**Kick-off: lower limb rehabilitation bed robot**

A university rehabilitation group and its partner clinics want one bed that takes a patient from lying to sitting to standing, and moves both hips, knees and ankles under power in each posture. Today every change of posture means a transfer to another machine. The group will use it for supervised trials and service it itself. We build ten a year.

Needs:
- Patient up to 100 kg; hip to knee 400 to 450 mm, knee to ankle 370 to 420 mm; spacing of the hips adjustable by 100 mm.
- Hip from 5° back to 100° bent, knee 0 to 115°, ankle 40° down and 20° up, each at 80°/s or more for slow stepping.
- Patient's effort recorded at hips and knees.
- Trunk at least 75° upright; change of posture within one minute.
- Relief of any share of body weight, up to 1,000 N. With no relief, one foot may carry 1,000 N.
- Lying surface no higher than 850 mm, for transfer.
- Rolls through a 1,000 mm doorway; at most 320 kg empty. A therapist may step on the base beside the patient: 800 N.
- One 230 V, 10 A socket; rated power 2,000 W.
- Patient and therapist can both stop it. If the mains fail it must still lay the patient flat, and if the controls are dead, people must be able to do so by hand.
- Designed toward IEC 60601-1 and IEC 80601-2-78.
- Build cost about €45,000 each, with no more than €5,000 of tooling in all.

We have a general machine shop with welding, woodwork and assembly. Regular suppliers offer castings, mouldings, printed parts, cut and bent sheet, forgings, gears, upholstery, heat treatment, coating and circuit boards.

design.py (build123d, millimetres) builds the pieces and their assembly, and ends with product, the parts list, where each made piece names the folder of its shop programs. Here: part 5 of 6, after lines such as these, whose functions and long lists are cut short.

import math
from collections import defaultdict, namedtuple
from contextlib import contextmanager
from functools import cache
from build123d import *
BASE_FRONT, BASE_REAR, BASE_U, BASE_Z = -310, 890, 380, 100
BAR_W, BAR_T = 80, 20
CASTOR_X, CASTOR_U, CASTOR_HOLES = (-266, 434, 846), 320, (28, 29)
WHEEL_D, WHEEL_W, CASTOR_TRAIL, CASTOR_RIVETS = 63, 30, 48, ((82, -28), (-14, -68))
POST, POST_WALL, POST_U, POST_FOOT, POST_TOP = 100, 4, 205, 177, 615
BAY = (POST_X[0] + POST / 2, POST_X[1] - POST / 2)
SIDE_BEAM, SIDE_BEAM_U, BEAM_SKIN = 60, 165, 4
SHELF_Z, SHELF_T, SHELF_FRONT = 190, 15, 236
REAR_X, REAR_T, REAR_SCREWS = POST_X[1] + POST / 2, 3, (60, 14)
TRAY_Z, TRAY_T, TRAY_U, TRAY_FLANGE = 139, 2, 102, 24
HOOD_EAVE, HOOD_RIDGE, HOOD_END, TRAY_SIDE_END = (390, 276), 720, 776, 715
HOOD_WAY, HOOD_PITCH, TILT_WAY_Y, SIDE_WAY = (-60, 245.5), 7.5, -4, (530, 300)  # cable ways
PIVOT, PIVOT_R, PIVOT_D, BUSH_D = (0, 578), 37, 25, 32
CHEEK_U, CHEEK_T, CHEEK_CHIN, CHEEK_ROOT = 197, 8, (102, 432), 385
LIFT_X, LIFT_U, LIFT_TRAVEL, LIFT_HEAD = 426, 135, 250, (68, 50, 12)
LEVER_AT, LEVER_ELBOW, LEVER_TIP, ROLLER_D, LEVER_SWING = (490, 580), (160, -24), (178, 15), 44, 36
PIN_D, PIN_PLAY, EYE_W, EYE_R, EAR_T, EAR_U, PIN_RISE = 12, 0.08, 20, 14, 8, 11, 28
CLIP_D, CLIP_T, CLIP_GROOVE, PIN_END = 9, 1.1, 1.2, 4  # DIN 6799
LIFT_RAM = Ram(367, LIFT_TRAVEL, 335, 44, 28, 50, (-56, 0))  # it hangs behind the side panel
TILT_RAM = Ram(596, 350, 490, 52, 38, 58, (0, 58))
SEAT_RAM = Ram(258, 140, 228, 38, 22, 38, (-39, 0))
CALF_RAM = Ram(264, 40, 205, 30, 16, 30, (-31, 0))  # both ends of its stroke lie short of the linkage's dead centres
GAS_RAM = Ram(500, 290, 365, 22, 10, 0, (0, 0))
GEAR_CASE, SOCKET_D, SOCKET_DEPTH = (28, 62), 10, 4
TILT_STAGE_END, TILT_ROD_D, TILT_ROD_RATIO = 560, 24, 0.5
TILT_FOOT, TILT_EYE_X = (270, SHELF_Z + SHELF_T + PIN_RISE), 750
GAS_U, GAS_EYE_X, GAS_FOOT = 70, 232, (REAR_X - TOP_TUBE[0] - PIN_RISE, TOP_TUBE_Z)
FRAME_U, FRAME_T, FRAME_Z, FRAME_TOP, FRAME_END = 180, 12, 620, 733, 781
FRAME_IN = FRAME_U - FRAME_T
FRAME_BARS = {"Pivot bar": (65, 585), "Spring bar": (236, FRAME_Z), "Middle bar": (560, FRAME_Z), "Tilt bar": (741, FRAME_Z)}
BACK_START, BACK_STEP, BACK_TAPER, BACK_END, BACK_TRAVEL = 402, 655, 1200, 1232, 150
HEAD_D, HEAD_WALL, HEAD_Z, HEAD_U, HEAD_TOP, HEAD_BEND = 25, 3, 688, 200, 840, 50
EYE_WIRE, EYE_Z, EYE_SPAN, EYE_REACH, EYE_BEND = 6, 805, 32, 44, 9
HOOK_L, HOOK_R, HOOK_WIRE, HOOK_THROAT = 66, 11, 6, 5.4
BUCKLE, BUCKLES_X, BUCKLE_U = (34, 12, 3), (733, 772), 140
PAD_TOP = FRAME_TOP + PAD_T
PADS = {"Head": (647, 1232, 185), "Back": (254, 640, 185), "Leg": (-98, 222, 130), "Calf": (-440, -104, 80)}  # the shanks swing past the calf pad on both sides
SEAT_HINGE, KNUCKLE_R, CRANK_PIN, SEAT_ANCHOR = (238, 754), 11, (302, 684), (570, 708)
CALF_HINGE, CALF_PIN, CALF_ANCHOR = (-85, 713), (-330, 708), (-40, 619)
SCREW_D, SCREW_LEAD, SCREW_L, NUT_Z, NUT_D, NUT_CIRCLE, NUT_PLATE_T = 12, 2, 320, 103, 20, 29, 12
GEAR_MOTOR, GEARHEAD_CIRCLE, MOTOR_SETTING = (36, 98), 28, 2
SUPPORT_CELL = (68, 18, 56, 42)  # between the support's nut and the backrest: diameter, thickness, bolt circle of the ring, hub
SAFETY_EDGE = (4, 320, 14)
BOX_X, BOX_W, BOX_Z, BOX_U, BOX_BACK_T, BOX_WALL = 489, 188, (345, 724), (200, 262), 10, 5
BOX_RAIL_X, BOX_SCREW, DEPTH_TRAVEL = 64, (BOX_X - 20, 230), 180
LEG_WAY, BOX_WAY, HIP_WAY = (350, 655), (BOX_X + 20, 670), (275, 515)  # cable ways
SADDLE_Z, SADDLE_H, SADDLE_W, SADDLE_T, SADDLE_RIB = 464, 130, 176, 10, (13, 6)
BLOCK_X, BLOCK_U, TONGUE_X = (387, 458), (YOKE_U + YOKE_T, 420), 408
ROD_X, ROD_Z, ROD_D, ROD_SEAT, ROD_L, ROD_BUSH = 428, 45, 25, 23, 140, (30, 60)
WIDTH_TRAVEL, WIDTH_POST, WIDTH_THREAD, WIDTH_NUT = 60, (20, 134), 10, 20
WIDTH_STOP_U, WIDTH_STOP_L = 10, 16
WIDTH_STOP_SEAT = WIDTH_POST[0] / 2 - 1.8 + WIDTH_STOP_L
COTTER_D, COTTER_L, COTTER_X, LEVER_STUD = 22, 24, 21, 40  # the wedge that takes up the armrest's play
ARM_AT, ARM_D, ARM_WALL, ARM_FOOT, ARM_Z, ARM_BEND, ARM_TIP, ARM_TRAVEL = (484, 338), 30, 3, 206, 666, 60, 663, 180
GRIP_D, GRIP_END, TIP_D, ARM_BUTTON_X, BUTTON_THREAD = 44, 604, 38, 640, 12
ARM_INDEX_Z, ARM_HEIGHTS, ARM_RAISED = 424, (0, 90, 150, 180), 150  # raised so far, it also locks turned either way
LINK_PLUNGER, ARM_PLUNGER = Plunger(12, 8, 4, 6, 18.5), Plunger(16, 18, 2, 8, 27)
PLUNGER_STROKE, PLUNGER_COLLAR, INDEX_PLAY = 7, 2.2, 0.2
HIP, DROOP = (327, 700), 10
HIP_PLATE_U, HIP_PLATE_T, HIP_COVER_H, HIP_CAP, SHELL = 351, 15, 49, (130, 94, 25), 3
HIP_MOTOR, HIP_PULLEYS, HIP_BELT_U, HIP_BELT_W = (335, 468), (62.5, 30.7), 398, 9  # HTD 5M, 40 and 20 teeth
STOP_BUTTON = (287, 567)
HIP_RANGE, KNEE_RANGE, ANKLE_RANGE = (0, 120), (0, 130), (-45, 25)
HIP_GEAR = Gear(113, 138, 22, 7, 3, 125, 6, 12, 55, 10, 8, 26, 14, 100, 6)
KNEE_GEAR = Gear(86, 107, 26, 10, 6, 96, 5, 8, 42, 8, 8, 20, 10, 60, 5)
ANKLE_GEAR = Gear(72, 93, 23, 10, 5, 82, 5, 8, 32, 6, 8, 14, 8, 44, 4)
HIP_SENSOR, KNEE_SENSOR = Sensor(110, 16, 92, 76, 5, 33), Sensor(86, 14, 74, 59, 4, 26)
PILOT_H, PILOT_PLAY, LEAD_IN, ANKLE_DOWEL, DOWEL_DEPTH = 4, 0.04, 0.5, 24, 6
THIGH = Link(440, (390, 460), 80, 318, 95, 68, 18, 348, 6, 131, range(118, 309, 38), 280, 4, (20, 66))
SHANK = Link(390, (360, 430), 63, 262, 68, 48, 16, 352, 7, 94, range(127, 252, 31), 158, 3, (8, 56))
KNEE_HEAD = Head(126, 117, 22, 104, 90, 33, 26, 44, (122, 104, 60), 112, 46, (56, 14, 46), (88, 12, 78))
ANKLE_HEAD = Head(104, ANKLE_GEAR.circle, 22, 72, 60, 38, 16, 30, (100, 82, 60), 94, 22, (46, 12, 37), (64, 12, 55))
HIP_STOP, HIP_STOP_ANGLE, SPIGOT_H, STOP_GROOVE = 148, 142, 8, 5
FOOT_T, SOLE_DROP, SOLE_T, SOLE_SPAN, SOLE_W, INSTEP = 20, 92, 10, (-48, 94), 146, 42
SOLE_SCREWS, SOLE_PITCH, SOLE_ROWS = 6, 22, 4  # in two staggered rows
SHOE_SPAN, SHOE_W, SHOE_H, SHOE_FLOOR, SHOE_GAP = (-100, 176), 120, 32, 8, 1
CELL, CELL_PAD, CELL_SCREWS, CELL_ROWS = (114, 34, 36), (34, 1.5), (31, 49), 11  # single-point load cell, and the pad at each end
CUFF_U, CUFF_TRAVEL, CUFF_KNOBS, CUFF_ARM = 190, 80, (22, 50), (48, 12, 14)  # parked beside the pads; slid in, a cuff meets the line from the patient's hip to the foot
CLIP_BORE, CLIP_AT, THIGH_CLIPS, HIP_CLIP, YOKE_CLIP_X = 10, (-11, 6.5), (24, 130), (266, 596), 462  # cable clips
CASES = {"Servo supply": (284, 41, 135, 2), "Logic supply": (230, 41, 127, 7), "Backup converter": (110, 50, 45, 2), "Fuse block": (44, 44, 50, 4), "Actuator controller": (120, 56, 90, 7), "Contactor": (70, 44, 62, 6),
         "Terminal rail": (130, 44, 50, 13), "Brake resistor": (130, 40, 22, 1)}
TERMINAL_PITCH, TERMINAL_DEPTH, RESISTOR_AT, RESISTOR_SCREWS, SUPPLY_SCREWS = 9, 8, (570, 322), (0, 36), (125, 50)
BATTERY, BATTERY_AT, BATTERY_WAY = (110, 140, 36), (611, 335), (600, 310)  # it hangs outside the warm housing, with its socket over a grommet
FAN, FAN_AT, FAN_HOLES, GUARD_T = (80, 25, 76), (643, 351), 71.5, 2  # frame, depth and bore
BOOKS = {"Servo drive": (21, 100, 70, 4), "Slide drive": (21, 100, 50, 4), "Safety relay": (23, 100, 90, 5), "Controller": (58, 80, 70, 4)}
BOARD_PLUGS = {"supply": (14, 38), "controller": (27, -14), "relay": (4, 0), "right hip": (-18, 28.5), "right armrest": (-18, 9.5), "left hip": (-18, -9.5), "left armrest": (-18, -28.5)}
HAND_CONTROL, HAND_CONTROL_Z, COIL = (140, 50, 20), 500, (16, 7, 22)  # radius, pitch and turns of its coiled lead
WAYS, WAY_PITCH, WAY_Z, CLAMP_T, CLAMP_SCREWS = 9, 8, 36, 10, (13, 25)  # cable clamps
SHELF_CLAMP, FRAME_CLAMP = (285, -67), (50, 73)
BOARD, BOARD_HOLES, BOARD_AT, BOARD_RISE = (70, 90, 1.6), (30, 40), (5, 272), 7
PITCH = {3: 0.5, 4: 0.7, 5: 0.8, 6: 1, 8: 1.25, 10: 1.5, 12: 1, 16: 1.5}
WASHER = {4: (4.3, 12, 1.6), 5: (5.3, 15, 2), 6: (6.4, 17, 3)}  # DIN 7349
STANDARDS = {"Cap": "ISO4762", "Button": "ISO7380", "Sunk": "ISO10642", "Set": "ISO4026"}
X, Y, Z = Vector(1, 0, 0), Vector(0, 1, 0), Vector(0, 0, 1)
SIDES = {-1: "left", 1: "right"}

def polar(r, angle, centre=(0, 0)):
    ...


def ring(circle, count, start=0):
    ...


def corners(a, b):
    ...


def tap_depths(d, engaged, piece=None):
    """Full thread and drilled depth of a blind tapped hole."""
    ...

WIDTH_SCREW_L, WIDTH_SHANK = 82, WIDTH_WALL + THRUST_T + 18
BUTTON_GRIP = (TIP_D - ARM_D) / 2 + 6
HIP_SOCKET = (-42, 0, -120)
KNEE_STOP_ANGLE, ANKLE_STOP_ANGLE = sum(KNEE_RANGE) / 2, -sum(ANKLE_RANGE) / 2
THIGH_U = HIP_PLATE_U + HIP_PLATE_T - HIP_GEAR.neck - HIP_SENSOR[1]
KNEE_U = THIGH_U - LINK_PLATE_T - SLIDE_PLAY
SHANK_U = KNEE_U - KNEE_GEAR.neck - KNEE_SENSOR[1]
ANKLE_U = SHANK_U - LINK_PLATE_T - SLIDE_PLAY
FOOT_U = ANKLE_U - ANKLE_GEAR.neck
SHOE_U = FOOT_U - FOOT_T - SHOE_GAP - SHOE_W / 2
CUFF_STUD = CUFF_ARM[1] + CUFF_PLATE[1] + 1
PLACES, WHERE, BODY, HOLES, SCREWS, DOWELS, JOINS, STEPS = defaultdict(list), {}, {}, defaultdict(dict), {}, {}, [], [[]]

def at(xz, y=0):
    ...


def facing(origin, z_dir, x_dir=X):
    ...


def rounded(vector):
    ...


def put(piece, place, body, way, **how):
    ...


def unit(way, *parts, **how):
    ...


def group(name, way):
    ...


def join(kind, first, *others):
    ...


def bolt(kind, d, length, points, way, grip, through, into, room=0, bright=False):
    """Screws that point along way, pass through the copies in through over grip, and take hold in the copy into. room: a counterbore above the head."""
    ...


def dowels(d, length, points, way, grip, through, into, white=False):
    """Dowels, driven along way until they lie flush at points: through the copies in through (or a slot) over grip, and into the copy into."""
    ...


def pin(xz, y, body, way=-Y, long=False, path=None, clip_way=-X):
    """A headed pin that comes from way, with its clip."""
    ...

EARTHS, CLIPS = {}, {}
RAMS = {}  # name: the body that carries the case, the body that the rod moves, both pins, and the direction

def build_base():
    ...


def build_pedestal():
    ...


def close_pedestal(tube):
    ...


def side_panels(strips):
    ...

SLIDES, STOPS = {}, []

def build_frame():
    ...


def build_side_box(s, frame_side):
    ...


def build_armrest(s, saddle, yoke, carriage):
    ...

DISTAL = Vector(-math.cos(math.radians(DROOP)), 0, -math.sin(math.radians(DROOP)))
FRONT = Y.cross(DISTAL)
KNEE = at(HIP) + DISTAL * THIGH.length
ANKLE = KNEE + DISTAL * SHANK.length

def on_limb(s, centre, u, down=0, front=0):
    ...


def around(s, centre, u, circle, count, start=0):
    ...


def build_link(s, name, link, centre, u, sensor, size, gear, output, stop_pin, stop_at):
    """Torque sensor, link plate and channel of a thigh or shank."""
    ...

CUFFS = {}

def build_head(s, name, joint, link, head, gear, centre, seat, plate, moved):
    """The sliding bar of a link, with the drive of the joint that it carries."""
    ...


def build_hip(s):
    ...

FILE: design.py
def build_foot(s, output):
    out, body, middle = Y * s, f"{SIDES[s]} foot", sum(SOLE_SPAN) / 2
    plate = put("Foot plate" if s < 0 else "Mirrored foot plate", facing(on_limb(s, ANKLE, FOOT_U - FOOT_T / 2), FRONT, DISTAL), body, -out)
    join("press", put("Ankle stop pin", facing(on_limb(s, ANKLE, FOOT_U - FOOT_T, *polar(ANKLE_HEAD.stop / 2, ANKLE_STOP_ANGLE)), out), body, -out), plate)
    join("press", put("Pilot pin", facing(on_limb(s, ANKLE, FOOT_U - FOOT_T), out), body, -out), plate)  # it centres the plate and, with sealant, closes the reducer's bore
    dowels(4, FOOT_T + DOWEL_DEPTH, [on_limb(s, ANKLE, FOOT_U - FOOT_T, ANKLE_DOWEL)], out, FOOT_T, [plate], output)
    grip = FOOT_T - ANKLE_GEAR.out_screw - 1.5
    bolt("Cap", ANKLE_GEAR.out_screw, 20, around(s, ANKLE, FOOT_U - grip, ANKLE_GEAR.out_circle, ANKLE_GEAR.out_count, 180 / ANKLE_GEAR.out_count), out, grip, [plate], output, room=FOOT_T - grip + 0.5)
    with group(f"{SIDES[s]} shoe", DISTAL):
        sole = put("Sole plate", facing(on_limb(s, ANKLE, FOOT_U - SOLE_W / 2, SOLE_DROP, middle), DISTAL.cross(out), DISTAL), body, None)
        place = facing(on_limb(s, ANKLE, SHOE_U, SOLE_DROP), -DISTAL, DISTAL.cross(FRONT))
        shell, binding = put("Foot shell", place, body, -DISTAL), put("Foot binding", place * Pos(0, 0, SHOE_FLOOR), body, -DISTAL)
        bolt("Sunk", 5, 25, [on_limb(s, ANKLE, SHOE_U + a, SOLE_DROP + SOLE_T, middle + b) for a, b in corners(22, 45)], -DISTAL, SOLE_T + SHOE_FLOOR, [sole, shell], binding, bright=True)
    row = [on_limb(s, ANKLE, FOOT_U - FOOT_T / 2, SOLE_DROP + SOLE_T, middle + SOLE_PITCH * (k - (SOLE_SCREWS - 1) / 2)) + Y * SOLE_ROWS * (-1) ** k for k in range(SOLE_SCREWS)]
    bolt("Button", 6, 25, row, -DISTAL, SOLE_T, [sole], plate, bright=True)


def build_leg(s):
    side = SIDES[s]
    with group(f"{side} leg", Y * s):
        output, hip_block = build_hip(s)
        plate = build_link(s, "Thigh", THIGH, at(HIP), THIGH_U, "Hip torque sensor", HIP_SENSOR, HIP_GEAR, output, "Hip stop pin", polar(HIP_STOP / 2, -HIP_STOP_ANGLE))
        output = build_head(s, "Thigh", "Knee", THIGH, KNEE_HEAD, KNEE_GEAR, KNEE, KNEE_U, plate, f"{side} shank")
        plate = build_link(s, "Shank", SHANK, KNEE, SHANK_U, "Knee torque sensor", KNEE_SENSOR, KNEE_GEAR, output, "Knee stop pin", polar(KNEE_HEAD.stop / 2, KNEE_STOP_ANGLE))
        build_foot(s, build_head(s, "Shank", "Ankle", SHANK, ANKLE_HEAD, ANKLE_GEAR, ANKLE, ANKLE_U, plate, f"{side} foot"))
    seat = Vector(ROD_X + WIDTH_STOP_SEAT, s * (BLOCK_U[0] + WIDTH_STOP_U), SADDLE_Z)
    bolt("Cap", 6, WIDTH_STOP_L, [seat], -X, 0, [], hip_block, room=BLOCK_X[1] - seat.X)  # end stop of the width: its tip runs in the neck of the post


def build_harness():
    body, place = "backrest", Pos(0, 0, PAD_TOP + 0.3)
    bands = [("Vest band", place * Pos(x, 0, 0) * Rot(0, 0, turn), body) for x in (520, 570, 620) for turn in (0, 180)]
    bands += [("Harness buckle", place * Pos(x, s * (BUCKLE_U + BUCKLE[2] / 2), BUCKLE[1] / 2), body) for x in BUCKLES_X for s in SIDES]
    nose = HOOK_R - (HOOK_WIRE + EYE_WIRE) / 2
    hooks = [("Snap hook", Pos(BACK_END - EYE_REACH - nose, s * HEAD_U, EYE_Z - 5), body) for s in SIDES]
    unit([X * (nose + HOOK_THROAT / 2), Y * 36, -X * 60, Z * 400], ("Harness", place, body), ("Pelvic band", place, body), *bands, *hooks)
    for k in (1, 2):
        join("linked", f"Snap hook-{k}", f"Harness eye-{k}")


def build():
    build_base()
    cheeks, strips, tube = build_pedestal()
    side_panels(strips)
    with group("tilting frame", Z):
        sides = build_frame()
        boxes = {s: build_side_box(s, sides[s]) for s in SIDES}
    for s in SIDES:
        out, face = Y * s, at(PIVOT, s * CHEEK_U)
        tilt_pin = put("Tilt pin", facing(face, out), "pedestal", out)
        bolt("Sunk", 5, 16, [face + out * 8 + at(p) for p in ring(44, 4, 45)], -out, 8, [tilt_pin], cheeks[s])
        bolt("Button", 3, 12, [face + out * 4 - Z * PIVOT_R], Z, PIVOT_R - 31, [put("Pivot cap", facing(face, out, Z), "pedestal", out)], tilt_pin)
        pin((GAS_EYE_X, FRAME_Z - PIN_RISE), s * GAS_U, "frame", -out, path=[-out * 48, -Z * 100, -X * 700], clip_way=-Z)
    pin((TILT_EYE_X, FRAME_Z - PIN_RISE), 0, "frame", path=[-Y * 48, X * 600], clip_way=X)
    close_pedestal(tube)
    for s in SIDES:
        build_leg(s)
        build_armrest(s, *boxes[s])
    build_harness()


build()


# ======================================================================== Pieces

AL, AL_SHEET, STEEL, STAINLESS = "aluminium 6061-T6", "aluminium 5052-H32", "mild steel S235", "stainless steel 304"
WHITE, NAVY, BLACK, BARE = "#e6e7ea paint", "#14295a paint", "black plastic", "aluminium"
MADE = [
    (AL, WHITE, "Base rail, Castor bar, Lift bar, Column, Column rail, Column tie, Post plate, Frame side, Pivot bar, Spring bar, Middle bar, Tilt bar, Frame strap, Backrest strap, Window plate, Carriage plate, Backrest side, Rail clamp, "
                "Rail stop, Box foot, Box lid, Box back, Box wall, Box spacer, Saddle, Yoke, Hip block, Arm clamp, Hip plate, Thigh plate, Shank plate, Thigh channel, Shank channel, Thigh bar, Shank bar, "
                "Knee adapter, Ankle adapter, Sole plate, Clevis"),
    (AL, BARE, "Carriage shim, Cuff arm, Deck ledger, Deck bar, Side ledger, End ledger, Hood cleat, Cell base, Stop block, Hip stop block, Nut bar, Support plate, Nut block, Input housing, Motor plate, Motor riser, Seat plate, Calf plate, Thigh cuff plate, Shank cuff plate"),
    (AL, NAVY, "Foot plate, Mirrored foot plate"),
    (AL, "#b9b2a0 paint", "Tilt pointer"),
    (AL_SHEET, WHITE, "Deck, Side deck, Tail cover, Side panel, Rear panel, Rear cover, Hood, Tray front, Screw guard, Frame cover, Backrest cover, Box cover"),
    (STEEL, WHITE, "Beam plug, Post, Mirrored post, Post cap, Side beam, Lift head, Top tube, Shelf, Tie bar, Cheek, Lug, Panel strip"),
    ("structural steel S355", WHITE, "Cross beam, Armrest"),
    (AL_SHEET, BARE, "Tray, Tray side, Fan side"),
    ("structural steel S355", "zinc steel", "Seat beam, Anchor ear, Seat bar, Calf bar, Stop lug"),
    (STAINLESS, "stainless steel", "Head rail, Width screw, Cotter, Lever flange"),
    ("alloy steel 42CrMo4", "blackened steel", "Tilt pin, Input shaft, Short pin, Long pin, Width rod"),
    ("phosphor bronze", "bronze", "Tilt bush, Width bush, Width post"),
    ("acetal (POM)", "white plastic", "Eye spacer, Hinge spacer"),
    ("PA12", NAVY, "Left hip cover, Right hip cover, Knee cap, Ankle cap, Pivot cap, Foot shell"),
    ("PA12", WHITE, "Belt cover, Armrest tip"),
    ("plywood", "plywood", "Head board, Back board, Leg board, Calf board"),
    ("foam", "white foam", "Head foam, Back foam, Leg foam, Calf foam"),
    ("leather", "#8db1d6 plastic", "Head skin, Back skin, Leg skin, Calf skin"),
    ("FR4", "green", "Interface board"),
]

# What is bought: the name of the unit, and for each of its pieces finish, material and grams
METAL, DARK, CLOTH = ("steel", "steel"), ("blackened steel", "steel"), ("#141416 fabric", "fabric")
PLASTIC, LIGHT, BLACK_METAL = (BLACK, "ABS"), (BARE, "aluminium"), ("black paint", "aluminium")
BOUGHT = {
    "swivel castor 63 mm with total-lock pedal, 200 kg": {"Castor plate": ("zinc steel", "steel", 280), "Castor fork": ("#c9c8b8 paint", "steel", 470), "Castor wheel": ("white plastic", "PA6", 80), "Castor tyre": ("black rubber", "TPU", 45)},
    "wide profile rail WER27 x 430": {"Lift rail": (*METAL, 2000)},
    "linear guide carriage WEH27CA": {"Lift carriage": (*METAL, 350)},
    "profile rail HGR20 x 660": {"Backrest rail": (*METAL, 1460)},
    "linear guide carriage HGH20CA": {"Backrest carriage": (*METAL, 300)},
    "profile rail HGR25 x 340": {"Depth rail": (*METAL, 1090)},
    "linear guide carriage HGH25HA": {"Depth carriage": (*METAL, 690)},
    "linear actuator 24 V 3500 N, 8 mm/s, 250 mm stroke, worm and screw, end switches, absolute position sensor": {"Lift actuator": (*BLACK_METAL, 2050), "Lift rod": (*DARK, 520)},
    "telescopic lead screw actuator 24 V, 6000 N push, 4000 N pull, 15 mm/s, 525 mm stroke, worm drive with socket for a hand crank, end switches, absolute position sensor": {"Tilt actuator": (*BLACK_METAL, 3200), "Tilt stage": (*BLACK_METAL, 900), "Tilt rod": (*METAL, 500)},
    "linear actuator 24 V 6000 N, 4 mm/s, 140 mm stroke, worm and screw with safety nut, end switches, absolute position sensor": {"Seat actuator": (*BLACK_METAL, 1500), "Seat rod": (*METAL, 320)},
    "linear actuator 24 V 4500 N, 2.5 mm/s, 40 mm stroke, worm and screw with safety nut, end switches, absolute position sensor": {"Calf actuator": (*LIGHT, 850), "Calf rod": (*METAL, 160)},
    "traction gas spring 22/10, 290 mm stroke, 400 N pull": {"Gas spring": ("black paint", "steel", 380), "Gas rod": ("chrome", "steel", 270)},
    "sprung tensioner arm with roller and built-in stop": {"Landing hub": (WHITE, "aluminium", 70), "Landing lever": (WHITE, "aluminium", 130), "Landing roller": ("white plastic", "PA6", 25)},
    "self-locking lead screw set Tr12 x 2 with flanged bronze nut and fixed bearing unit": {"Screw bearing": (*DARK, 130), "Lead screw": (*METAL, 250), "Lead nut": ("bronze", "bronze", 100)},
    "planetary gear motor 36 mm 24 V 60 W 1.5 N m with brake, multi-turn absolute encoder and plug socket": {"Gear motor": (*DARK, 400), "Gear motor shaft": (*METAL, 30)},
    "timing pulley HTD 3M-9, 24 teeth, bore 8, inner flange": {"Slide pulley": (*LIGHT, 15)},
    "timing pulley HTD 3M-9, 24 teeth, bore 8, outer flange": {"Screw pulley": (*LIGHT, 15)},
    "timing belt HTD 150-3M-9": {"Slide belt": ("black rubber", "rubber", 3)},
    "timing pulley HTD 5M-9, 40 teeth, bore 14, inner flange": {"Hip pulley": (*LIGHT, 94)},
    "timing pulley HTD 5M-9, 20 teeth, bore 14, outer flange": {"Motor pulley": (*LIGHT, 22)},
    "timing belt HTD 615-5M-9": {"Hip belt": ("black rubber", "rubber", 20)},
    "brushless servo motor 60 mm 48 V 400 W 1.27 N m with spring brake, encoder, plug socket and tapped flange": {"Hip motor": (*BLACK_METAL, 1400), "Hip rotor": (*METAL, 400)},
    "strain wave reducer unit size 32, 100:1, with crossed-roller bearing and lip seal": {"Hip gear case": (*METAL, 1350), "Hip gear output": (*METAL, 800), "Hip wave generator": (*METAL, 250)},
    "strain wave reducer unit size 25, 160:1, with crossed-roller bearing and lip seal": {"Knee gear case": (*METAL, 850), "Knee gear output": (*METAL, 480), "Knee wave generator": (*METAL, 170)},
    "strain wave reducer unit size 20, 160:1, with crossed-roller bearing and lip seal": {"Ankle gear case": (*METAL, 560), "Ankle gear output": (*METAL, 310), "Ankle wave generator": (*METAL, 110)},
    "flat brushless motor 90 mm 48 V 600 W 1.5 N m": {"Knee stator": (*DARK, 600), "Knee rotor": (*METAL, 380)},
    "flat brushless motor 60 mm 48 V 200 W 0.54 N m": {"Ankle stator": (*DARK, 240), "Ankle rotor": (*METAL, 125)},
    "spring-applied brake 24 V 8 W 1.3 N m": {"Knee brake": (*DARK, 190), "Brake disc": (*METAL, 20)},
    "spring-applied brake 24 V 6 W 0.9 N m": {"Ankle brake": (*DARK, 115), "Ankle brake disc": (*METAL, 10)},
    "ring servo drive 48 V 10 A, 20 A peak, CAN, 24 V brake output with release input, two encoder inputs, 5 V sensor port": {"Knee drive": (*BLACK_METAL, 110)},
    "ring servo drive 48 V 5 A, 10 A peak, CAN, 24 V brake output with release input, two encoder inputs": {"Ankle drive": (*BLACK_METAL, 60)},
    "magnetic motor encoder 5 V, 4096 counts": {"Motor encoder": (*PLASTIC, 12)},
    "absolute encoder read head 5 V, 17 bit, with bus interface": {"Output encoder": (*PLASTIC, 6)},
    "magnetic encoder ring 111 x 113": {"Hip scale": (*METAL, 12)},
    "magnetic encoder ring 84 x 86": {"Knee scale": (*METAL, 9)},
    "magnetic encoder ring 70 x 72": {"Ankle scale": (*METAL, 8)},
    "hardened dowel pin ISO 8734 6 m6 x 30": {"Hip stop pin": (*METAL, 7)},
    "hardened dowel pin ISO 8734 6 m6 x 35": {"Knee stop pin": (*METAL, 8)},
    "hardened dowel pin ISO 8734 6 m6 x 32": {"Ankle stop pin": (*METAL, 7)},
    "hardened dowel pin DIN 6325 14 m6 x 24": {"Pilot pin": (*METAL, 29)},
    "flange torque sensor 250 N m, 5 V, with bus amplifier": {"Hip torque sensor": (*LIGHT, 330)},
    "flange torque sensor 180 N m, 5 V, with bus amplifier": {"Knee torque sensor": (*LIGHT, 170)},
    "single-point load cell 2000 N, safe to 3000 N, for loads up to 200 mm off its axis, 5 V, with bus amplifier": {"Load cell": (*LIGHT, 290)},
    "through-hole flange load cell 3000 N, push and pull, 5 V, with bus amplifier": {"Support cell": (*LIGHT, 140)},
    "self-adhesive safety edge 4 x 14 x 320, 24 V, switches at 20 N, with 8k2 end resistor": {"Safety edge": ("black rubber", "rubber", 20)},
    "latching emergency stop button 22 mm, two break contacts, 24 V": {"Stop switch": (*PLASTIC, 35), "Stop mushroom": ("#d0202a plastic", "ABS", 8)},
    "ring nut M22 x 1": {"Stop nut": (*PLASTIC, 3)},
    "latching stop button M12 x 1, two break contacts, 24 V": {"Armrest button": ("#d0202a plastic", "ABS", 8)},
    "spring index plunger M12 x 1, 6 mm pin, with guide nose and lobed knob 52": {"Link plunger": (*DARK, 14), "Link knob": (*PLASTIC, 40)},
    "spring index plunger M16 x 1.5, 8 mm pin, with rest position": {"Arm plunger": (*DARK, 38), "Arm knob": ("white plastic", "PA6", 24)},
    "wing screw M6 x 25": {"Cuff knob": ("zinc steel", "steel", 12)},
    "needle thrust bearing AXK 1024 with two washers": {"Thrust washer": (*METAL, 5), "Thrust cage": (*METAL, 4)},
    "lobed hand knob 58, bore 10, with cross hole": {"Width knob": (*PLASTIC, 65)},
    "adjustable clamp lever M8 x 40": {"Clamp lever": ("zinc steel", "steel", 70)},
    "foam grip sleeve 30 x 44": {"Armrest grip": ("black foam", "foam", 30)},
    "ribbed tube plug 30 x 3": {"Armrest plug": ("white plastic", "TPE", 5)},
    "bonded tube cap 25 x 3, stainless": {"Post plug": ("stainless steel", STAINLESS, 28)},
    "tee nut M6": {"Tee nut": ("zinc steel", "steel", 4)},
    "cable grommet 24 for a 30 hole": {"Grommet": ("black rubber", "rubber", 8)},
    "cable grommet 14 for an 18 hole": {"Tray grommet": ("black rubber", "rubber", 2)},
    "oblong cable grommet 72 x 20": {"Hood grommet": ("black rubber", "rubber", 5)},
    "ribbed cable bush 8 for a 30 x 3 tube": {"Lead bush": ("white plastic", "TPE", 4)},
    "lined cable clip 10": {"Cable clip": ("white plastic", "PA6", 2)},
    "split cable clamp, 18 ways of 3 to 7 mm": {"Cable clamp": (BLACK, "PA6", 45)},
    "feed-through socket RJ45, D size": {"Host socket": (*PLASTIC, 20)},
    "earth ring terminal M5": {"Earth lug": ("tin", "copper", 2)},
    "internal circlip DIN 472 28 x 1.2": {"Circlip": (*DARK, 1.8)},
    **{f"thick washer DIN 7349 {WASHER[d][0]}": {f"Washer M{d}": ("zinc steel", "steel", grams)} for d, grams in ((4, 1.2), (5, 2.4), (6, 4.6))},
    "serrated lock washer DIN 6798 A 5.3": {"Lock washer": ("zinc steel", "steel", 0.3)},
    "welded ring 6 x 34 x 38, stainless, 300 kg": {"Harness eye": ("stainless steel", STAINLESS, 24)},
    "nylon spacer 3.2 x 6 x 7": {"Board spacer": ("white plastic", "PA6", 0.2)},
    "body-weight support harness with two snap hooks, 150 kg": {"Harness": (*CLOTH, 1500), "Pelvic band": ("#77747c fabric", "fabric", 300), "Vest band": ("#77747c fabric", "fabric", 15),
                                                                "Snap hook": ("stainless steel", "steel", 45), "Harness buckle": ("stainless steel", "steel", 6)},
    "hook-and-loop seat strap 50": {"Seat strap": (*CLOTH, 60)},
    "padded thigh shell with strap and tapped backing": {"Thigh cuff": (*CLOTH, 190)},
    "padded calf cuff with tapped backing": {"Shank cuff": (*CLOTH, 120)},
    "hook-and-loop strap with two tapped buckles": {"Cuff strap": (*CLOTH, 25)},
    "hook-and-loop tape 18": {"Strap end": (*CLOTH, 6)},
    "padded foot binding with tapped insole": {"Foot binding": (*CLOTH, 320)},
    "hand crank, 8 mm hexagon, with holding magnet": {"Hand crank": ("zinc steel", "steel", 170)},
    "base-plate cooled medical power supply 230 V to 48 V 1500 W, fanless, with overload protection and terminal cover": {"Servo supply": (*LIGHT, 2500)},
    "step-up converter 24 V to 46 V 300 W, with output diode": {"Backup converter": (*LIGHT, 300)},
    "fuse block 24 V 30 A, with blade fuses of 3, 3 and 15 A": {"Fuse block": (*PLASTIC, 60)},
    "fan 80 x 25, 24 V 3 W, 80 m3/h, with finger guard": {"Fan": (*PLASTIC, 100)},
    "key switch 22 mm, two positions, 24 V 6 A": {"Key switch": ("chrome", "steel", 55)},
    "enclosed medical power supply 230 V to 24 V 500 W, with battery charger, change-over, remote switch for output and battery, overload protection and terminal cover": {"Logic supply": (*LIGHT, 1000)},
    "sealed LiFePO4 battery pack 25.6 V 3.3 Ah, 20 A, with protection circuit, thermistor and fuse": {"Battery": (*PLASTIC, 900)},
    "actuator control box 24 V, five channels of 15 A, with position inputs, CAN and hand control port": {"Actuator controller": ("grey plastic", "ABS", 480)},
    "hand control with eight keys, magnet and 2.5 m coiled lead": {"Hand control": ("grey plastic", "ABS", 130)},
    "safety contactor, coil 24 V with suppressor, two poles of 40 A DC, mirror contact": {"Contactor": ("grey plastic", "ABS", 280)},
    "two-channel safety relay 24 V, force-guided, with cross-fault check, monitored reset and feedback loop": {"Safety relay": ("yellow plastic", "ABS", 190)},
    "reset button 22 mm, make contact, 24 V": {"Reset button": ("blue plastic", "ABS", 25)},
    "terminal rail 48 V and 24 V 40 A, nine fused ways, 0 V bar, brake release bar, inrush limiter and CAN junction": {"Terminal rail": ("grey plastic", "PA6", 260)},
    "braking resistor 10 ohm 100 W": {"Brake resistor": (*LIGHT, 220)},
    "servo drive 48 V 15 A, 40 A peak, CAN, brake output with release input": {"Servo drive": (*BLACK_METAL, 210)},
    "servo drive 24 V 5 A, CAN, brake output, 5 V sensor port, input for a safety edge": {"Slide drive": (*BLACK_METAL, 130)},
    "motion controller 24 V 15 W with CAN, Ethernet and stop input": {"Controller": (*LIGHT, 420)},
    "mains inlet IEC 60320 C14, 230 V 10 A, with switch, fuses, filter and insulating boot": {"Mains inlet": (*PLASTIC, 110)},
}
CATALOGUE = {
    "Clip": {"bought": f"DIN6799 {CLIP_D}"}, "Bearing inner": {"bought": "BEARING 6902"}, "Bearing outer": {"bought": "BEARING 6902"},  # sealed on both sides
    "Earth nut": {"bought": "ISO4032 M5", "finish": "zinc steel"}, "Clinch nut": {"bought": "CLINCH M4", "finish": "zinc steel"},
    **{f"{joint} seal": {"bought": f"ORING {gear.ring}x2", "material": "rubber NBR"} for joint, gear in (("Hip", HIP_GEAR), ("Knee", KNEE_GEAR), ("Ankle", ANKLE_GEAR))},
}


def thread(male, d, z0, z1, pitch=None):
    return {"male": male, "d": d, "pitch": pitch or PITCH[d], "from": [0, 0, z0], "to": [0, 0, z1]}


OWN_THREADS = {
    **{piece: [thread(True, plunger.thread, 0, -plunger.grip)] for piece, plunger in (("Link plunger", LINK_PLUNGER), ("Arm plunger", ARM_PLUNGER))},
    "Cuff knob": [thread(True, 6, 0, -CUFF_STUD)], "Clamp lever": [thread(True, 8, 0, -LEVER_STUD)], "Tee nut": [thread(False, 6, -10, 1.2)],
    "Stop switch": [thread(True, 22, 0, -12, 1)], "Reset button": [thread(True, 22, 0, -12, 1)], "Key switch": [thread(True, 22, 0, -12, 1)], "Stop nut": [thread(False, 22, 0, 5, 1)], "Armrest button": [thread(True, BUTTON_THREAD, 0, -BUTTON_GRIP)],
    "Width screw": [thread(True, WIDTH_THREAD, -9, -6 - WIDTH_SCREW_L)], "Width post": [thread(False, WIDTH_THREAD, WIDTH_POST[1], WIDTH_POST[1] - WIDTH_NUT)],
}


def piece_list():
    pieces = {name: {"folder": name.lower().replace(" ", "_"), "material": material, "finish": finish} for material, finish, names in MADE for name in names.split(", ")}
    for bought, parts in BOUGHT.items():
        for name, (finish, material, grams) in parts.items():
            taps = [{"male": False, "d": h.d, "pitch": PITCH[h.d], "from": rounded(h.at), "to": rounded(h.at + h.way * tap_depths(h.d, h.depth, name)[0])} for h in HOLES[name].values() if h.kind == "Tap"]
            pieces[name] = {"bought": bought, "finish": finish, "material": material, "grams": grams, **({"threads": taps} if taps else {})}
    for name, threads in OWN_THREADS.items():
        pieces[name]["threads"] = threads
    for name, (kind, d, length, bright) in SCREWS.items():
        pieces[name] = {"bought": f"{STANDARDS[kind]} M{d}x{length}", "finish": "zinc steel" if bright else "blackened steel"}
    for name, (d, length, white) in DOWELS.items():
        pieces[name] = {"bought": f"ISO2338 {d}x{length}", "finish": WHITE if white else "steel"}  # a white one is touched in with the paint of its face
    return pieces | CATALOGUE


# ======================================================================== Motion

JOINTS, LOOPS, COUPLES, DRIVES = [], [], [], []


def joint(name, kind, on, moves, point, axis, limits=None, **more):
    JOINTS.append({"name": name, "type": kind, "on": on, "moves": moves, "at": rounded(point), "axis": rounded(axis), **({"range": limits} if limits else {}), **more})


def drive(name, by, rated, peak, speed, **more):
    # the linear actuators have no brake: they hold by their self-locking worm and screw
    DRIVES.append({"joint": name, "by": by, "rated": rated, "peak": peak, "speed": speed, "brake": True, **more})


def stroke_limits(name, closed, stroke):
    out = (RAMS[name][3] - RAMS[name][2]).length - closed
    return [round(-out, 2), round(stroke - out, 2)]


def linkage(name, case, ram):
    on, moved, foot, head, way = RAMS[name]
    joint(f"{name} swing", "hinge", on, case, foot, Y)
    joint(f"{name} stroke", "slide", case, f"{name} rod", head, way, stroke_limits(name, ram.closed, ram.stroke))
    LOOPS.append({"between": [f"{name} rod", moved], "at": rounded(head), "axis": [0, 1, 0]})


def screw_slide(name, moves, k, travel):
    fixed, origin, motor, along = SLIDES[name]
    joint(name, "slide", fixed, moves, origin + along * NUT_Z, along, [0, travel])
    joint(f"{name} screw", "hinge", fixed, f"{name} screw", origin, along)
    joint(f"{name} motor", "hinge", fixed, f"{name} motor", motor, along)
    COUPLES.append({"follows": f"{name} screw", "drive": name, "ratio": -360 / SCREW_LEAD, "between": [f"Lead screw-{k}", f"Lead nut-{k}"], "unit": True})
    COUPLES.append({"follows": f"{name} motor", "drive": f"{name} screw", "between": [f"Slide pulley-{k}", f"Screw pulley-{k}"], "belt": f"Slide belt-{k}"})
    drive(name, [f"Gear motor-{k}", f"Gear motor shaft-{k}"], 1500, 2000, 12)


def motion():
    """Each range is the joint's own. Every driven axis reports its absolute position, by which the controller keeps the feet off the base.
    The calf actuator's end switches keep its linkage short of both dead centres; a signal switch in it lets the seat pass below 0 only with the calf rod drawn in."""
    for k, (x, s) in enumerate([(x, s) for x in CASTOR_X for s in SIDES], 1):
        joint(f"castor {k}", "hinge", "base", f"castor {k}", (x, s * CASTOR_U, BASE_Z), Z)
        joint(f"wheel {k}", "hinge", f"castor {k}", f"wheel {k}", (x + CASTOR_TRAIL, s * CASTOR_U, WHEEL_D / 2), Y)
    joint("lift", "slide", "base", "pedestal", (sum(BAY) / 2, 0, POST_FOOT), Z, [0, LIFT_TRAVEL])
    for k in (1, 2):  # the control box keeps them in step by their position sensors
        drive("lift", [f"Lift actuator-{k}", f"Lift rod-{k}"], 3500, 3500, 8)
    joint("tilt", "hinge", "pedestal", "frame", at(PIVOT), -Y, [0, 85])
    on, moved, foot, head, way = RAMS["tilt"]
    joint("tilt swing", "hinge", on, "tilt actuator", foot, Y)
    joint("tilt stage", "slide", "tilt actuator", "tilt stage", head, way, [0, TILT_RAM.stroke])
    joint("tilt stroke", "slide", "tilt stage", "tilt rod", head, way, stroke_limits("tilt", TILT_RAM.closed, TILT_RAM.stroke * TILT_ROD_RATIO))
    COUPLES.append({"follows": "tilt stroke", "drive": "tilt stage", "ratio": TILT_ROD_RATIO, "between": ["Tilt rod-1", "Tilt stage-1"], "unit": True})
    LOOPS.append({"between": ["tilt rod", moved], "at": rounded(head), "axis": [0, 1, 0]})
    drive("tilt", ["Tilt actuator-1", "Tilt stage-1"], 1200, 2600, 2)  # on an arm of 440 lying and 200 upright, where it pulls and the gas springs pull with it
    joint("landing lever", "hinge", "pedestal", "landing lever", at(LEVER_AT, SIDE_BEAM_U - SIDE_BEAM / 2), -Y, [0, LEVER_SWING])
    joint("seat", "hinge", "frame", "seat", at(SEAT_HINGE), Y, [-8, 85])
    linkage("seat", "seat actuator", SEAT_RAM)
    drive("seat", ["Seat actuator-1", "Seat rod-1"], 380, 400, 2.5)
    joint("calf", "hinge", "seat", "calf rest", at(CALF_HINGE), -Y)
    linkage("calf", "calf actuator", CALF_RAM)
    drive("calf stroke", ["Calf actuator-1", "Calf rod-1"], 4500, 4500, 2.5)
    screw_slide("support", "backrest", 1, BACK_TRAVEL)
    for k, (s, side) in enumerate(SIDES.items(), 1):
        out = Y * s
        linkage(f"{side} lift", f"{side} lift actuator", LIFT_RAM)
        linkage(f"{side} gas", f"{side} gas spring", GAS_RAM)
        screw_slide(f"{side} depth", f"{side} carriage", k + 1, DEPTH_TRAVEL)
        rods = Vector(ROD_X, s * BLOCK_U[0], SADDLE_Z)
        joint(f"{side} width", "slide", f"{side} carriage", f"{side} hip", rods, out, [0, WIDTH_TRAVEL])
        joint(f"{side} width knob", "hinge", f"{side} hip", f"{side} width screw", rods, out, [0, 360 * WIDTH_TRAVEL / PITCH[WIDTH_THREAD]])
        COUPLES.append({"follows": f"{side} width", "drive": f"{side} width knob", "ratio": PITCH[WIDTH_THREAD] / 360, "between": [f"Width post-{k}", f"Width screw-{k}"]})
        joint(f"{side} arm knob", "slide", f"{side} carriage", f"{side} arm knob", WHERE[f"Arm knob-{k}"].position, X, [0, PLUNGER_STROKE], holds_by=[f"Arm plunger-{k}", f"Arm knob-{k}"])
        joint(f"{side} armrest", "turn-slide", f"{side} carriage", f"{side} armrest", (ARM_AT[0], s * ARM_AT[1], SADDLE_Z), Z, {"slide": [0, ARM_TRAVEL], "turn": [-90, 90]},
              after={f"{side} arm knob": PLUNGER_STROKE, f"{side} depth": 160, f"{side} armrest.slide": ARM_RAISED}, holds_by=[f"Cotter-{k}", f"Armrest-{k}"])
        chain = (("Hip", "hip", "thigh", at(HIP), THIGH_U, Y, HIP_RANGE, 100), ("Knee", "thigh end", "shank", KNEE, KNEE_U, -Y, KNEE_RANGE, 160), ("Ankle", "shank end", "foot", ANKLE, ANKLE_U, Y, ANKLE_RANGE, 160))
        for piece, on, moves, centre, u, axis, limits, ratio in chain:
            name = f"{side} {piece.lower()}"
            joint(name, "hinge", f"{side} {on}", f"{side} {moves}", centre + out * u, axis, limits)
            joint(f"{name} input", "hinge", f"{side} {on}", f"{name} input", centre + out * u, axis)
            COUPLES.append({"follows": f"{name} input", "drive": name, "ratio": -ratio, "between": [f"{piece} wave generator-{k}", f"{piece} gear output-{k}"], "unit": True})
        joint(f"{side} hip motor", "hinge", f"{side} hip", f"{side} hip motor", at(HIP_MOTOR, s * HIP_BELT_U), Y)
        COUPLES.append({"follows": f"{side} hip motor", "drive": f"{side} hip input", "between": [f"Motor pulley-{k}", f"Hip pulley-{k}"], "belt": f"Hip belt-{k}"})
        for n, (piece, link, centre, u) in enumerate((("Thigh", THIGH, KNEE, KNEE_U), ("Shank", SHANK, ANKLE, ANKLE_U))):
            name = f"{side} {piece.lower()}"
            plunger, knob = (f"Link {part}-{2 * k - 1 + n}" for part in ("plunger", "knob"))
            joint(f"{name} knob", "slide", name, f"{name} knob", WHERE[knob].position, out, [0, PLUNGER_STROKE], holds_by=[plunger, knob])
            joint(f"{name} length", "slide", name, f"{name} end", centre + out * (u - link.bar_t / 2) - DISTAL * 200, DISTAL, [v - link.length for v in link.limits],
                  after={f"{name} knob": PLUNGER_STROKE}, holds_by=[knob, f"{piece} bar-{k}"])
        drive(f"{side} hip", [f"Hip motor-{k}", f"Hip rotor-{k}"], 168, 220, 90)  # 1.27 N m through 200:1 at 66 %; the reducer is rated 178; the longest leg, stretched level with the patient's in it, asks 142
        drive(f"{side} knee", [f"Knee stator-{k}", f"Knee rotor-{k}"], 67, 176, 114)
        drive(f"{side} ankle", [f"Ankle stator-{k}", f"Ankle rotor-{k}"], 52, 120, 130)
    for name, (link, point, inward, pair) in CUFFS.items():
        joint(name, "slide", link, name, point, inward, [0, CUFF_TRAVEL], after={f"{name.split()[0]} depth": 160, f"{name.split()[0]} hip": DROOP}, holds_by=pair)


motion()


# ======================================================================== Cables

CABLES = []
BLACK_LEAD, RED_LEAD, GREY_LEAD, EARTH_LEAD = "black rubber", "#8c1f24 rubber", "#8f8678 rubber", "#9aa52a rubber"


def cable(d, finish, *stations):
    """Each station is a body, a point and, where the neighbours don't give it, a direction."""
    points, through = [Vector(station[1]) for station in stations], []
    for k, (body, _, *given) in enumerate(stations):
        chords = [(b - a).normalized() for a, b in zip(points[max(k - 1, 0):k + 1], points[max(k, 1):k + 2])]
        through.append([body, rounded(points[k]), rounded((given[0] if given else sum(chords, Vector())).normalized())])
    CABLES.append({"d": d, "finish": finish, "through": through})


def on_piece(name, point, way):
    start = (WHERE[name] * Pos(point)).position
    return BODY[name], start, (WHERE[name] * Pos(Vector(point) + way)).position - start


def terminal(name, k, way=Z):
    w, _, h, _ = CASES[name.rpartition("-")[0]]
    return on_piece(name, (w / 2 - TERMINAL_PITCH * (k + 1), 0, h - TERMINAL_DEPTH), way)


def socket(name, k, way=Z):
    """Counted from below."""
    _, h, depth, sockets = BOOKS[name.rpartition("-")[0]]
    return on_piece(name, (h / sockets * (k - (sockets - 1) / 2), 0, depth + 6), way)


def ram_socket(name, ram):
    """The last two stations of a cable that is plugged into an actuator."""
    return [on_piece(name, (*ram.beside, GEAR_CASE[0] + z), Z) for z in (-8, SOCKET_DEPTH)]


def motor_socket(k, way, inset):
    return on_piece(f"Gear motor-{k}", Vector(GEAR_MOTOR[0] / 2 - SOCKET_D / 2, 0, GEAR_MOTOR[1] - SOCKET_D / 2) + way * inset, way)


def drive_socket(name, head, y, way):
    """The two stations of a cable at a ring drive: in its socket, and outside the cap."""
    return [on_piece(name, (x, y, head.drive[1] / 2), X * way) for x in (-head.cap[0] / 2 - 2, SOCKET_DEPTH - 2 - head.drive[0] / 2)][::way]


def board_plug(name, way=Z):
    return on_piece("Interface board-1", (*BOARD_PLUGS[name], BOARD[2] + 8), way)


def lug(name, way=-X):
    return on_piece(EARTHS[name], (18, 0, 2.5), way)


def clipped(name, way, aside=0):
    body, point, _ = on_piece(CLIPS[name], (CLIP_AT[0] + aside, 0, CLIP_AT[1]), Y)
    return body, point, way


def fixed_to(body, *points):
    return [(body, point) for point in points]


def inside(*points):
    return fixed_to("pedestal", *points)


def arch(d, finish, start, end, rise):
    """From one terminal up, over and down into another."""
    middle, level = (start[1] + end[1]) / 2, end[1] - start[1]
    cable(d, finish, start, ("pedestal", (middle.X, middle.Y, max(start[1].Z, end[1].Z) + rise), Vector(level.X, level.Y, 0)), end)

def wire_pedestal():
    mains, rail, box = lambda x: on_piece("Mains inlet-1", (x, 0, -45), -Z), "Terminal rail-1", "Actuator controller-1"
    cable(7, BLACK_LEAD, mains(14), ("pedestal", (706, 77, 298), -X), terminal("Servo supply-1", 0, -Z))
    cable(7, BLACK_LEAD, mains(0), *inside((715, 54, 280)), ("pedestal", (680, 34, 290), -X), terminal("Logic supply-1", 0, -Z))
    cable(3, EARTH_LEAD, mains(-14), ("pedestal", (708, 75, 228), -Z), lug("mains"))
    cable(3, EARTH_LEAD, lug("to panel", X), ("pedestal", (712, 45, 221), Z), ("pedestal", (730, 50, 234), X), ("pedestal", (776, 58, 222), X), lug("panel"))
    x, z = SIDE_WAY
    cable(3, EARTH_LEAD, lug("to base", X), *inside((695, -24, 245), (600, -55, 296)), ("pedestal", (x - 3, -TRAY_U, z - 3), -Y), *inside((490, -128, 250), (484, -130, 160), (545, -130, 112)),
          *fixed_to("base", (612, -132, 142), (640, -134, 225), (676, -135, 232)), lug("base"))
    for k, (d, finish, a, b) in enumerate(((4.5, RED_LEAD, 3, -2), (4.5, BLACK_LEAD, -3, -2), (3, GREY_LEAD, 0, 3))):  # battery: 4 mm2 each pole, and the thermistor
        plug, end = at(BATTERY_WAY, -TRAY_U - TRAY_T - TERMINAL_DEPTH) + Vector(a, 0, b), terminal("Logic supply-1", (4, 6, 5)[k], -Z)
        cable(d, finish, ("pedestal", plug, Y), ("pedestal", plug + Y * 22, Y), ("pedestal", (end[1].X - 3, 0, 296 + b), Y), end)
    fuses, converter = "Fuse block-1", "Backup converter-1"
    cable(7, RED_LEAD, terminal("Logic supply-1", 3), *inside((575, 10, 300)), terminal(fuses, 2, -Z))
    arch(7, RED_LEAD, terminal(fuses, 3), terminal(converter, 1, -Z), 36)
    arch(7, RED_LEAD, terminal(converter, 0), terminal("Contactor-1", 5, -Z), 32)
    key = lambda k, way: on_piece(f"Key switch-{k}", (5 * way, 0, -36), Z * way)
    cable(4, RED_LEAD, terminal(fuses, 1), *inside((580, 0, 320), (690, 70, 405)), key(1, 1))
    cable(4, RED_LEAD, key(1, -1), *inside((690, 60, 390), (600, -50, 300)), terminal(rail, 11, -Z))
    cable(4, GREY_LEAD, terminal("Logic supply-1", 1), *inside((660, 50, 380), (715, 78, 445)), key(2, 1))
    body, start, way = terminal(rail, 12)
    for k, finish in zip(SIDES, (RED_LEAD, BLACK_LEAD)):  # the fan's 24 V and 0 V
        cable(1.6, finish, (body, start + X * k, way), *inside((550 + k, -20, 290)), (body, (x - 3 + k, TRAY_U, z + 3), Y), *inside((540, 130, 335 - k), (580, 134, 345 - k)), on_piece("Fan-1", (-FAN[0] / 2, k, FAN[1]), X))
    for k, (d, source) in enumerate(((9, terminal("Servo supply-1", 1)), (7, terminal("Logic supply-1", 2)))):  # 48 V, and 24 V
        cable(d, RED_LEAD, source, *inside((625 - 25 * k, 55 - 40 * k, 325 - 15 * k), (490 - 15 * k, -60 - 5 * k, 270)), terminal("Contactor-1", k, -Z))
        arch(d, RED_LEAD, terminal("Contactor-1", 2 + k), terminal("Contactor-2", k, -Z), 44)
        arch(d, RED_LEAD, terminal("Contactor-2", 3 - k), terminal(rail, 9 + k, -Z), 46 - 12 * k)
    arch(7, RED_LEAD, terminal(rail, 8), terminal(box, 0, -Z), 42)
    for k, name in enumerate(("Servo drive-1", "Servo drive-2", "Slide drive-1", "Slide drive-2", "Slide drive-3"), 1):
        start, end = terminal(rail, k), socket(name, 0, -Z)
        cable(6 if k < 3 else 5, RED_LEAD, start, *inside((start[1].X + 6, (start[1].Y + end[1].Y) / 2, 310)), end)
    cable(4, BLACK_LEAD, terminal("Brake resistor-1", 0), *inside((550, 140, 280)), ("pedestal", (x, TRAY_U, z - 4), -Y), *inside((580, 50, 340), (670, -45, 376)), socket("Servo drive-2", 1, -Z))
    cable(4, GREY_LEAD, terminal(rail, 0), *inside((684, -72, 240)), socket("Controller-1", 1, -Z))
    cable(4, RED_LEAD, terminal(fuses, 0), *inside((590, -12, 280), (690, -9, 310)), board_plug("supply", -Z))
    cable(4, RED_LEAD, board_plug("controller"), *inside((722, -24, 252)), ("pedestal", (700, -46, 246), -Y), socket("Controller-1", 0, -Z))
    cable(5, RED_LEAD, board_plug("relay"), *inside((705, 4, 288)), ("pedestal", (676, 22, 324), Z), socket("Safety relay-1", 0, -Z))
    for k in (1, 2):  # coil and mirror contact
        cable(4, RED_LEAD, socket("Safety relay-1", k), *inside((600, -20, 325 + 10 * k), (380 + 70 * k, -70, 265)), terminal(f"Contactor-{k}", 4, -Z))
    cable(4, GREY_LEAD, socket("Safety relay-1", 3), *inside((668, 10, 385), (680, -55, 320)), socket("Controller-1", 3, -Z))
    for k, finish in zip(SIDES, (RED_LEAD, BLACK_LEAD)):  # out to the reset button, and back
        body, point, way = socket("Safety relay-1", 4)
        cable(2, finish, (body, point + Z * 2 * k, way), ("pedestal", (686, 52, 429 + 3 * k), Y), *inside((715, 74, 426 + 4 * k)), on_piece("Reset button-1", (5 * k, 0, -36), Z))
    host = lambda k: on_piece(f"Host socket-{k}", (0, 0, -30), -Z)
    cable(5, GREY_LEAD, host(1), *inside((730, 55, 321), (694, -15, 305), (692, -52, 286)), socket("Controller-1", 2, -Z))
    cable(5, GREY_LEAD, host(2), *inside((700, 66, 350), (640, -5, 315)), terminal(box, 6, -Z))
    (r, pitch, turns), tail = COIL, on_piece("Hand control-1", (-HAND_CONTROL[0] / 2, 0, HAND_CONTROL[2] / 2), -X)
    axis = (REAR_X + r + 4, tail[1].Y)
    coil = [("pedestal", (*polar(r, 90 * k - 90, axis), tail[1].Z - 30 - pitch * k / 4), Vector(*polar(r, 90 * k), -pitch / math.tau)) for k in range(4 * turns + 2)]
    cable(5, GREY_LEAD, tail, *coil, *inside((820, 178, 222), (816, 135, 205), (826, 92, 270)), ("pedestal", (828, 82, 322), Z), on_piece("Host socket-2", (0, 0, 5), -Z), on_piece("Host socket-2", (0, 0, -12), -Z))
    for k, s in enumerate(SIDES, 1):
        cable(6, BLACK_LEAD, terminal(box, k), *inside((630, s * 30 - 12, 300)), ("pedestal", (x + 2, s * TRAY_U, z + 2), Y * s), *inside((x + 4, s * 134, 350), (x + 2, s * LIFT_U, 470)),
              ("pedestal", (x + 2, s * LIFT_U, 495), Z), ("pedestal", (x - 23, s * LIFT_U, 520), -X), *ram_socket(f"Lift actuator-{k}", LIFT_RAM))
    cable(6, BLACK_LEAD, terminal(box, 3), *inside((605, -16, 272)), ("pedestal", (HOOD_EAVE[0], TILT_WAY_Y, HOOD_WAY[1]), -X), *inside((345, 14, 220), (303, 90, 212), (254, 116, 211), (222, 88, 212), (249, 59, 220)), *ram_socket("Tilt actuator-1", TILT_RAM))


def trunk(source, s, way):
    """Through the hood's grommet and the pedestal's clamp, in a hanging loop under the nose, past the tilt axis, and through the frame's clamp on side s."""
    offset, row, droop = way - (WAYS - 1) / 2, WAY_PITCH * (s > 0), 7 * ((5 * way + 3 * s) % 13)
    near, lane, y, z = HOOD_WAY[0] + HOOD_PITCH * offset, SHELF_CLAMP[1] + WAY_PITCH * offset, s * (FRAME_CLAMP[1] + WAY_PITCH * offset), SHELF_Z + SHELF_T + WAY_Z + row
    _, start, direction = source
    return [source, *inside(((start + direction * 55).X - 55, (2 * near + start.Y) / 3, (start.Z + 340) / 2)), ("pedestal", (HOOD_EAVE[0], near, z), -X), ("pedestal", (SHELF_CLAMP[0], lane, z), -X),
            *inside((195 - droop / 2, 0.7 * lane + 0.3 * y, 290 - droop), (100 - 0.7 * droop, 0.2 * lane + 0.8 * y, 400 - droop / 2), (42 - droop / 6, y, 490)),
            ("frame", (PIVOT[0], y, PIVOT[1] + 14), Z), ("frame", (FRAME_CLAMP[0], y, FRAME_BARS["Pivot bar"][1] + BAR_T + WAY_Z), X), ("frame", (200, y, LEG_WAY[1]))]


def wire_side(k, s):
    side, out = SIDES[s], Y * s
    hip, thigh, knee, shank, ankle, carriage, arm = (f"{side} {part}" for part in ("hip", "thigh", "thigh end", "shank", "shank end", "carriage", "armrest"))
    held = lambda body, x, u, z, *way: (body, (x, s * u, z), *way)
    frame = lambda *station: held("frame", *station)
    limb = lambda body, centre, u, down, front, *way: (body, on_limb(s, centre, u, down, front), *way)

    def to_leg(way, source, a, b):
        """Out through the frame's grommet; each then hangs in a loop that is longer than depth and width can draw it."""
        x, z = LEG_WAY[0] + a, LEG_WAY[1] + b
        return [*trunk(source, s, way), frame(300, 56 + 12 * way, z), frame(x, FRAME_IN - 8, z, out), frame(x, FRAME_U + 4, z, out)]

    cable(7, RED_LEAD, *to_leg(1, socket(f"Servo drive-{k}", 2), -5, -5), frame(318, 222, 618), held(hip, 256, 245, 515), on_piece(f"Hip motor-{k}", HIP_SOCKET, X))
    hip_loop = lambda j: [frame(322, 214 + 5 * j, 625), held(hip, 278, 255 + 5 * j, 535), held(hip, 255, 315, 525 - 6 * j), clipped(f"{side} hip", Z, 2.2 - 4.4 * j)]
    cable(4, RED_LEAD, *to_leg(2, board_plug(f"{side} hip"), 8, 0), *hip_loop(0), held(hip, 273, 344, 616, X), held(hip, 289, 340, 596, -Z), held(hip, HIP_WAY[0] + 2, 330, 535, -Z),
          held(hip, HIP_WAY[0], HIP_PLATE_U, HIP_WAY[1], out), held(hip, HIP_WAY[0], HIP_PLATE_U + HIP_PLATE_T, HIP_WAY[1], out), held(hip, STOP_BUTTON[0] - 2, 386, STOP_BUTTON[1] - 10, Z))
    cable(4, BLACK_LEAD, *to_leg(3, socket(f"Servo drive-{k}", 3), 4, -7), *hip_loop(1), held(hip, 241, 346, 690), held(hip, 272, 347, 750), held(hip, HIP[0] - 11, 348, HIP[1] + 62, X))
    cable(4, BLACK_LEAD, *to_leg(4, board_plug(f"{side} armrest"), 4, 7), frame(364, 220, 625), frame(374, 235, 520), held(carriage, 376, 262, 425), held(carriage, 400, 282, 391), clipped(f"{side} yoke", X), held(carriage, ARM_AT[0], 296, 365),
          held(arm, ARM_AT[0], 302, ARM_FOOT + 4, -Z), held(arm, ARM_AT[0], 320, ARM_FOOT - 20, out), held(arm, ARM_AT[0], ARM_AT[1], ARM_FOOT - 2, Z), held(arm, ARM_AT[0], ARM_AT[1], ARM_Z - ARM_BEND, Z),
          held(arm, ARM_AT[0] + ARM_BEND, ARM_AT[1], ARM_Z, X), held(arm, ARM_BUTTON_X - 5, ARM_AT[1], ARM_Z + 4, X))

    at_knee, at_ankle = (lambda y, way, name=name, head=head: drive_socket(f"{name} drive-{k}", head, s * y, way) for name, head in (("Knee", KNEE_HEAD), ("Ankle", ANKLE_HEAD)))
    cable(7, GREY_LEAD, *to_leg(5, terminal("Terminal rail-1", 5 + k), -5, 5), frame(332, 218, 636), frame(316, 224, 545), held(hip, 352, 255, 540), held(hip, 362, 278, 650),
          *(clipped(f"{thigh} {down}", DISTAL) for down in THIGH_CLIPS), held(thigh, 150, 296, 590), held(thigh, 125, 312, 440), held(thigh, 30, 340, 352), held(knee, -72, 372, 420), *at_knee(-14, 1))
    cable(7, GREY_LEAD, *at_knee(14, -1), held(shank, -165, 366, 410), held(shank, -270, 348, 332), held(shank, -375, 336, 420), *at_ankle(3, 1))
    encoder_u, sensor_u = KNEE_U - THIGH.bar_t - 3, SHANK_U + KNEE_SENSOR[1] / 2
    cable(3, GREY_LEAD, *at_knee(4, -1), held(knee, -92, 366, 400), held(knee, -112, 330, 262), held(knee, -150, 310, 300), held(knee, -112, 296, 480), limb(shank, KNEE, sensor_u, 0, -KNEE_SENSOR[0] / 2, FRONT))
    cable(3, GREY_LEAD, *at_knee(-4, -1), held(knee, -125, 362, 430), held(knee, -165, 330, 345), held(knee, -128, 305, 395), limb(knee, KNEE, encoder_u, -30, -75), limb(knee, KNEE, encoder_u, -49, -11, FRONT))
    thigh_cell, shank_cell = (lambda end, z, way, n=n: on_piece(f"Load cell-{2 * k - 1 + n}", (end * CELL[0] / 2, 0, z), X * way) for n in (0, 1))
    cable(3, GREY_LEAD, limb(knee, KNEE, encoder_u, -49, 11, FRONT), limb(knee, KNEE, encoder_u, -46, 50), limb(knee, KNEE, encoder_u + 4, -62, 82), thigh_cell(1, 22, -1))
    cable(3, GREY_LEAD, thigh_cell(-1, 22, -1), limb(thigh, at(HIP), THIGH_U - 14, 185, 70), limb(thigh, at(HIP), THIGH_U + 3, 130, 53), limb(thigh, at(HIP), THIGH_U + 6, 85, 20), limb(thigh, at(HIP), THIGH_U + 8, HIP_SENSOR[0] / 2, 0, -DISTAL))
    cable(3, GREY_LEAD, limb(shank, KNEE, sensor_u, KNEE_SENSOR[0] / 2, 0, DISTAL), limb(shank, KNEE, sensor_u, 66, 20), limb(shank, KNEE, SHANK_U + 2, 70, 56), shank_cell(-1, 22, 1))
    encoder_u = ANKLE_U - SHANK.bar_t - 3
    cable(3, GREY_LEAD, limb(ankle, ANKLE, encoder_u, -38, -11, -FRONT), limb(ankle, ANKLE, encoder_u + 2, -52, -44), limb(ankle, ANKLE, ANKLE_U + 18, -74, -36), *at_ankle(-4, 1))
    for body, centre, head, u in ((knee, KNEE, KNEE_HEAD, KNEE_U), (ankle, ANKLE, ANKLE_HEAD, ANKLE_U)):  # leads of brake and encoder, under the cap
        top, r = u + head.height + head.motor_l, head.drive[0] / 2 - 3
        for j, (reach, rise, way) in enumerate(((17, 3, -DISTAL), (head.brake[0] / 2 - 3, 0, -out))):
            for a, finish in ((1 + 7 * j, RED_LEAD), (-1 - 7 * j, BLACK_LEAD)):
                cable(1, finish, limb(body, centre, top + head.drive[1], r, a, out), limb(body, centre, top + head.brake[1] + rise, math.sqrt(reach ** 2 - a ** 2), a, way))

    x, z = BOX_WAY
    cable(5, BLACK_LEAD, *trunk(socket(f"Slide drive-{k}", 1), s, 6), frame(300, 125, 678), frame(400, 150, z), frame(x - 20, 150, z, X), frame(x, FRAME_IN + 2, z, out), frame(x, BOX_U[0] + 8, z, out),
          frame(x + 4, BOX_SCREW[1], z - 24, -Z), motor_socket(k + 1, -Z, SOCKET_D / 2))


def wire():
    wire_pedestal()
    for k, s in enumerate(SIDES, 1):
        wire_side(k, s)
    cable(5, RED_LEAD, *trunk(socket("Slide drive-3", 1), 1, 7), *fixed_to("frame", (290, 112, 696), (600, 100, 700), (780, 92, 686)), motor_socket(1, -X, SOCKET_D / 2))
    cable(6, BLACK_LEAD, *trunk(terminal("Actuator controller-1", 4), 1, 0), ("frame", (600, 46, 662), X), ("frame", (623, 23, 664), -Y), ("frame", (600, 0, 665), -X), *ram_socket("Seat actuator-1", SEAT_RAM))
    cable(6, BLACK_LEAD, *trunk(terminal("Actuator controller-1", 5), -1, 0)[:-3], ("calf actuator", (-8, -14, 560)), *ram_socket("Calf actuator-1", CALF_RAM))
    cable(3, GREY_LEAD, *trunk(socket("Slide drive-3", 2), -1, 8), *fixed_to("frame", (290, -112, 696), (600, -108, 690)), ("frame", (800, -108, 680), X), ("backrest", (820, -92, 680), Y), ("backrest", (790, -78, 680), -X),
          ("backrest", (745, -62, 680), Y), ("backrest", (790, -50, 680), X), on_piece("Support cell-1", (-SUPPORT_CELL[0] / 2, 0, SUPPORT_CELL[1] / 2), X))
    edge = Vector(PADS["Back"][1] + SAFETY_EDGE[0] / 2, SAFETY_EDGE[1] / 2 - 6, FRAME_TOP)
    cable(3, BLACK_LEAD, *trunk(socket("Slide drive-3", 3), 1, 8), *fixed_to("frame", (290, 128, 706)), *(("frame", (x, edge.Y, 720), X) for x in (390, edge.X - 13)), ("frame", edge, Z))
    cable(3, EARTH_LEAD, lug("to frame", X), *trunk(("pedestal", Vector(696, -48, 238), Z), -1, 7)[:-1], *fixed_to("frame", (120, -100, 634), (138, -84, 618)), lug("frame"))


wire()


HEEL_STRIKE, STANCE, TOE_OFF, SWING = ({"hip": hip, "knee": knee, "ankle": ankle} for hip, knee, ankle in ((35, 5, 0), (14, 10, 6), (2, 40, -15), (24, 60, 0)))


def both(moves, right=None):
    return {f"{side} {name}": value for side, values in (("left", moves), ("right", right or moves)) for name, value in values.items()}
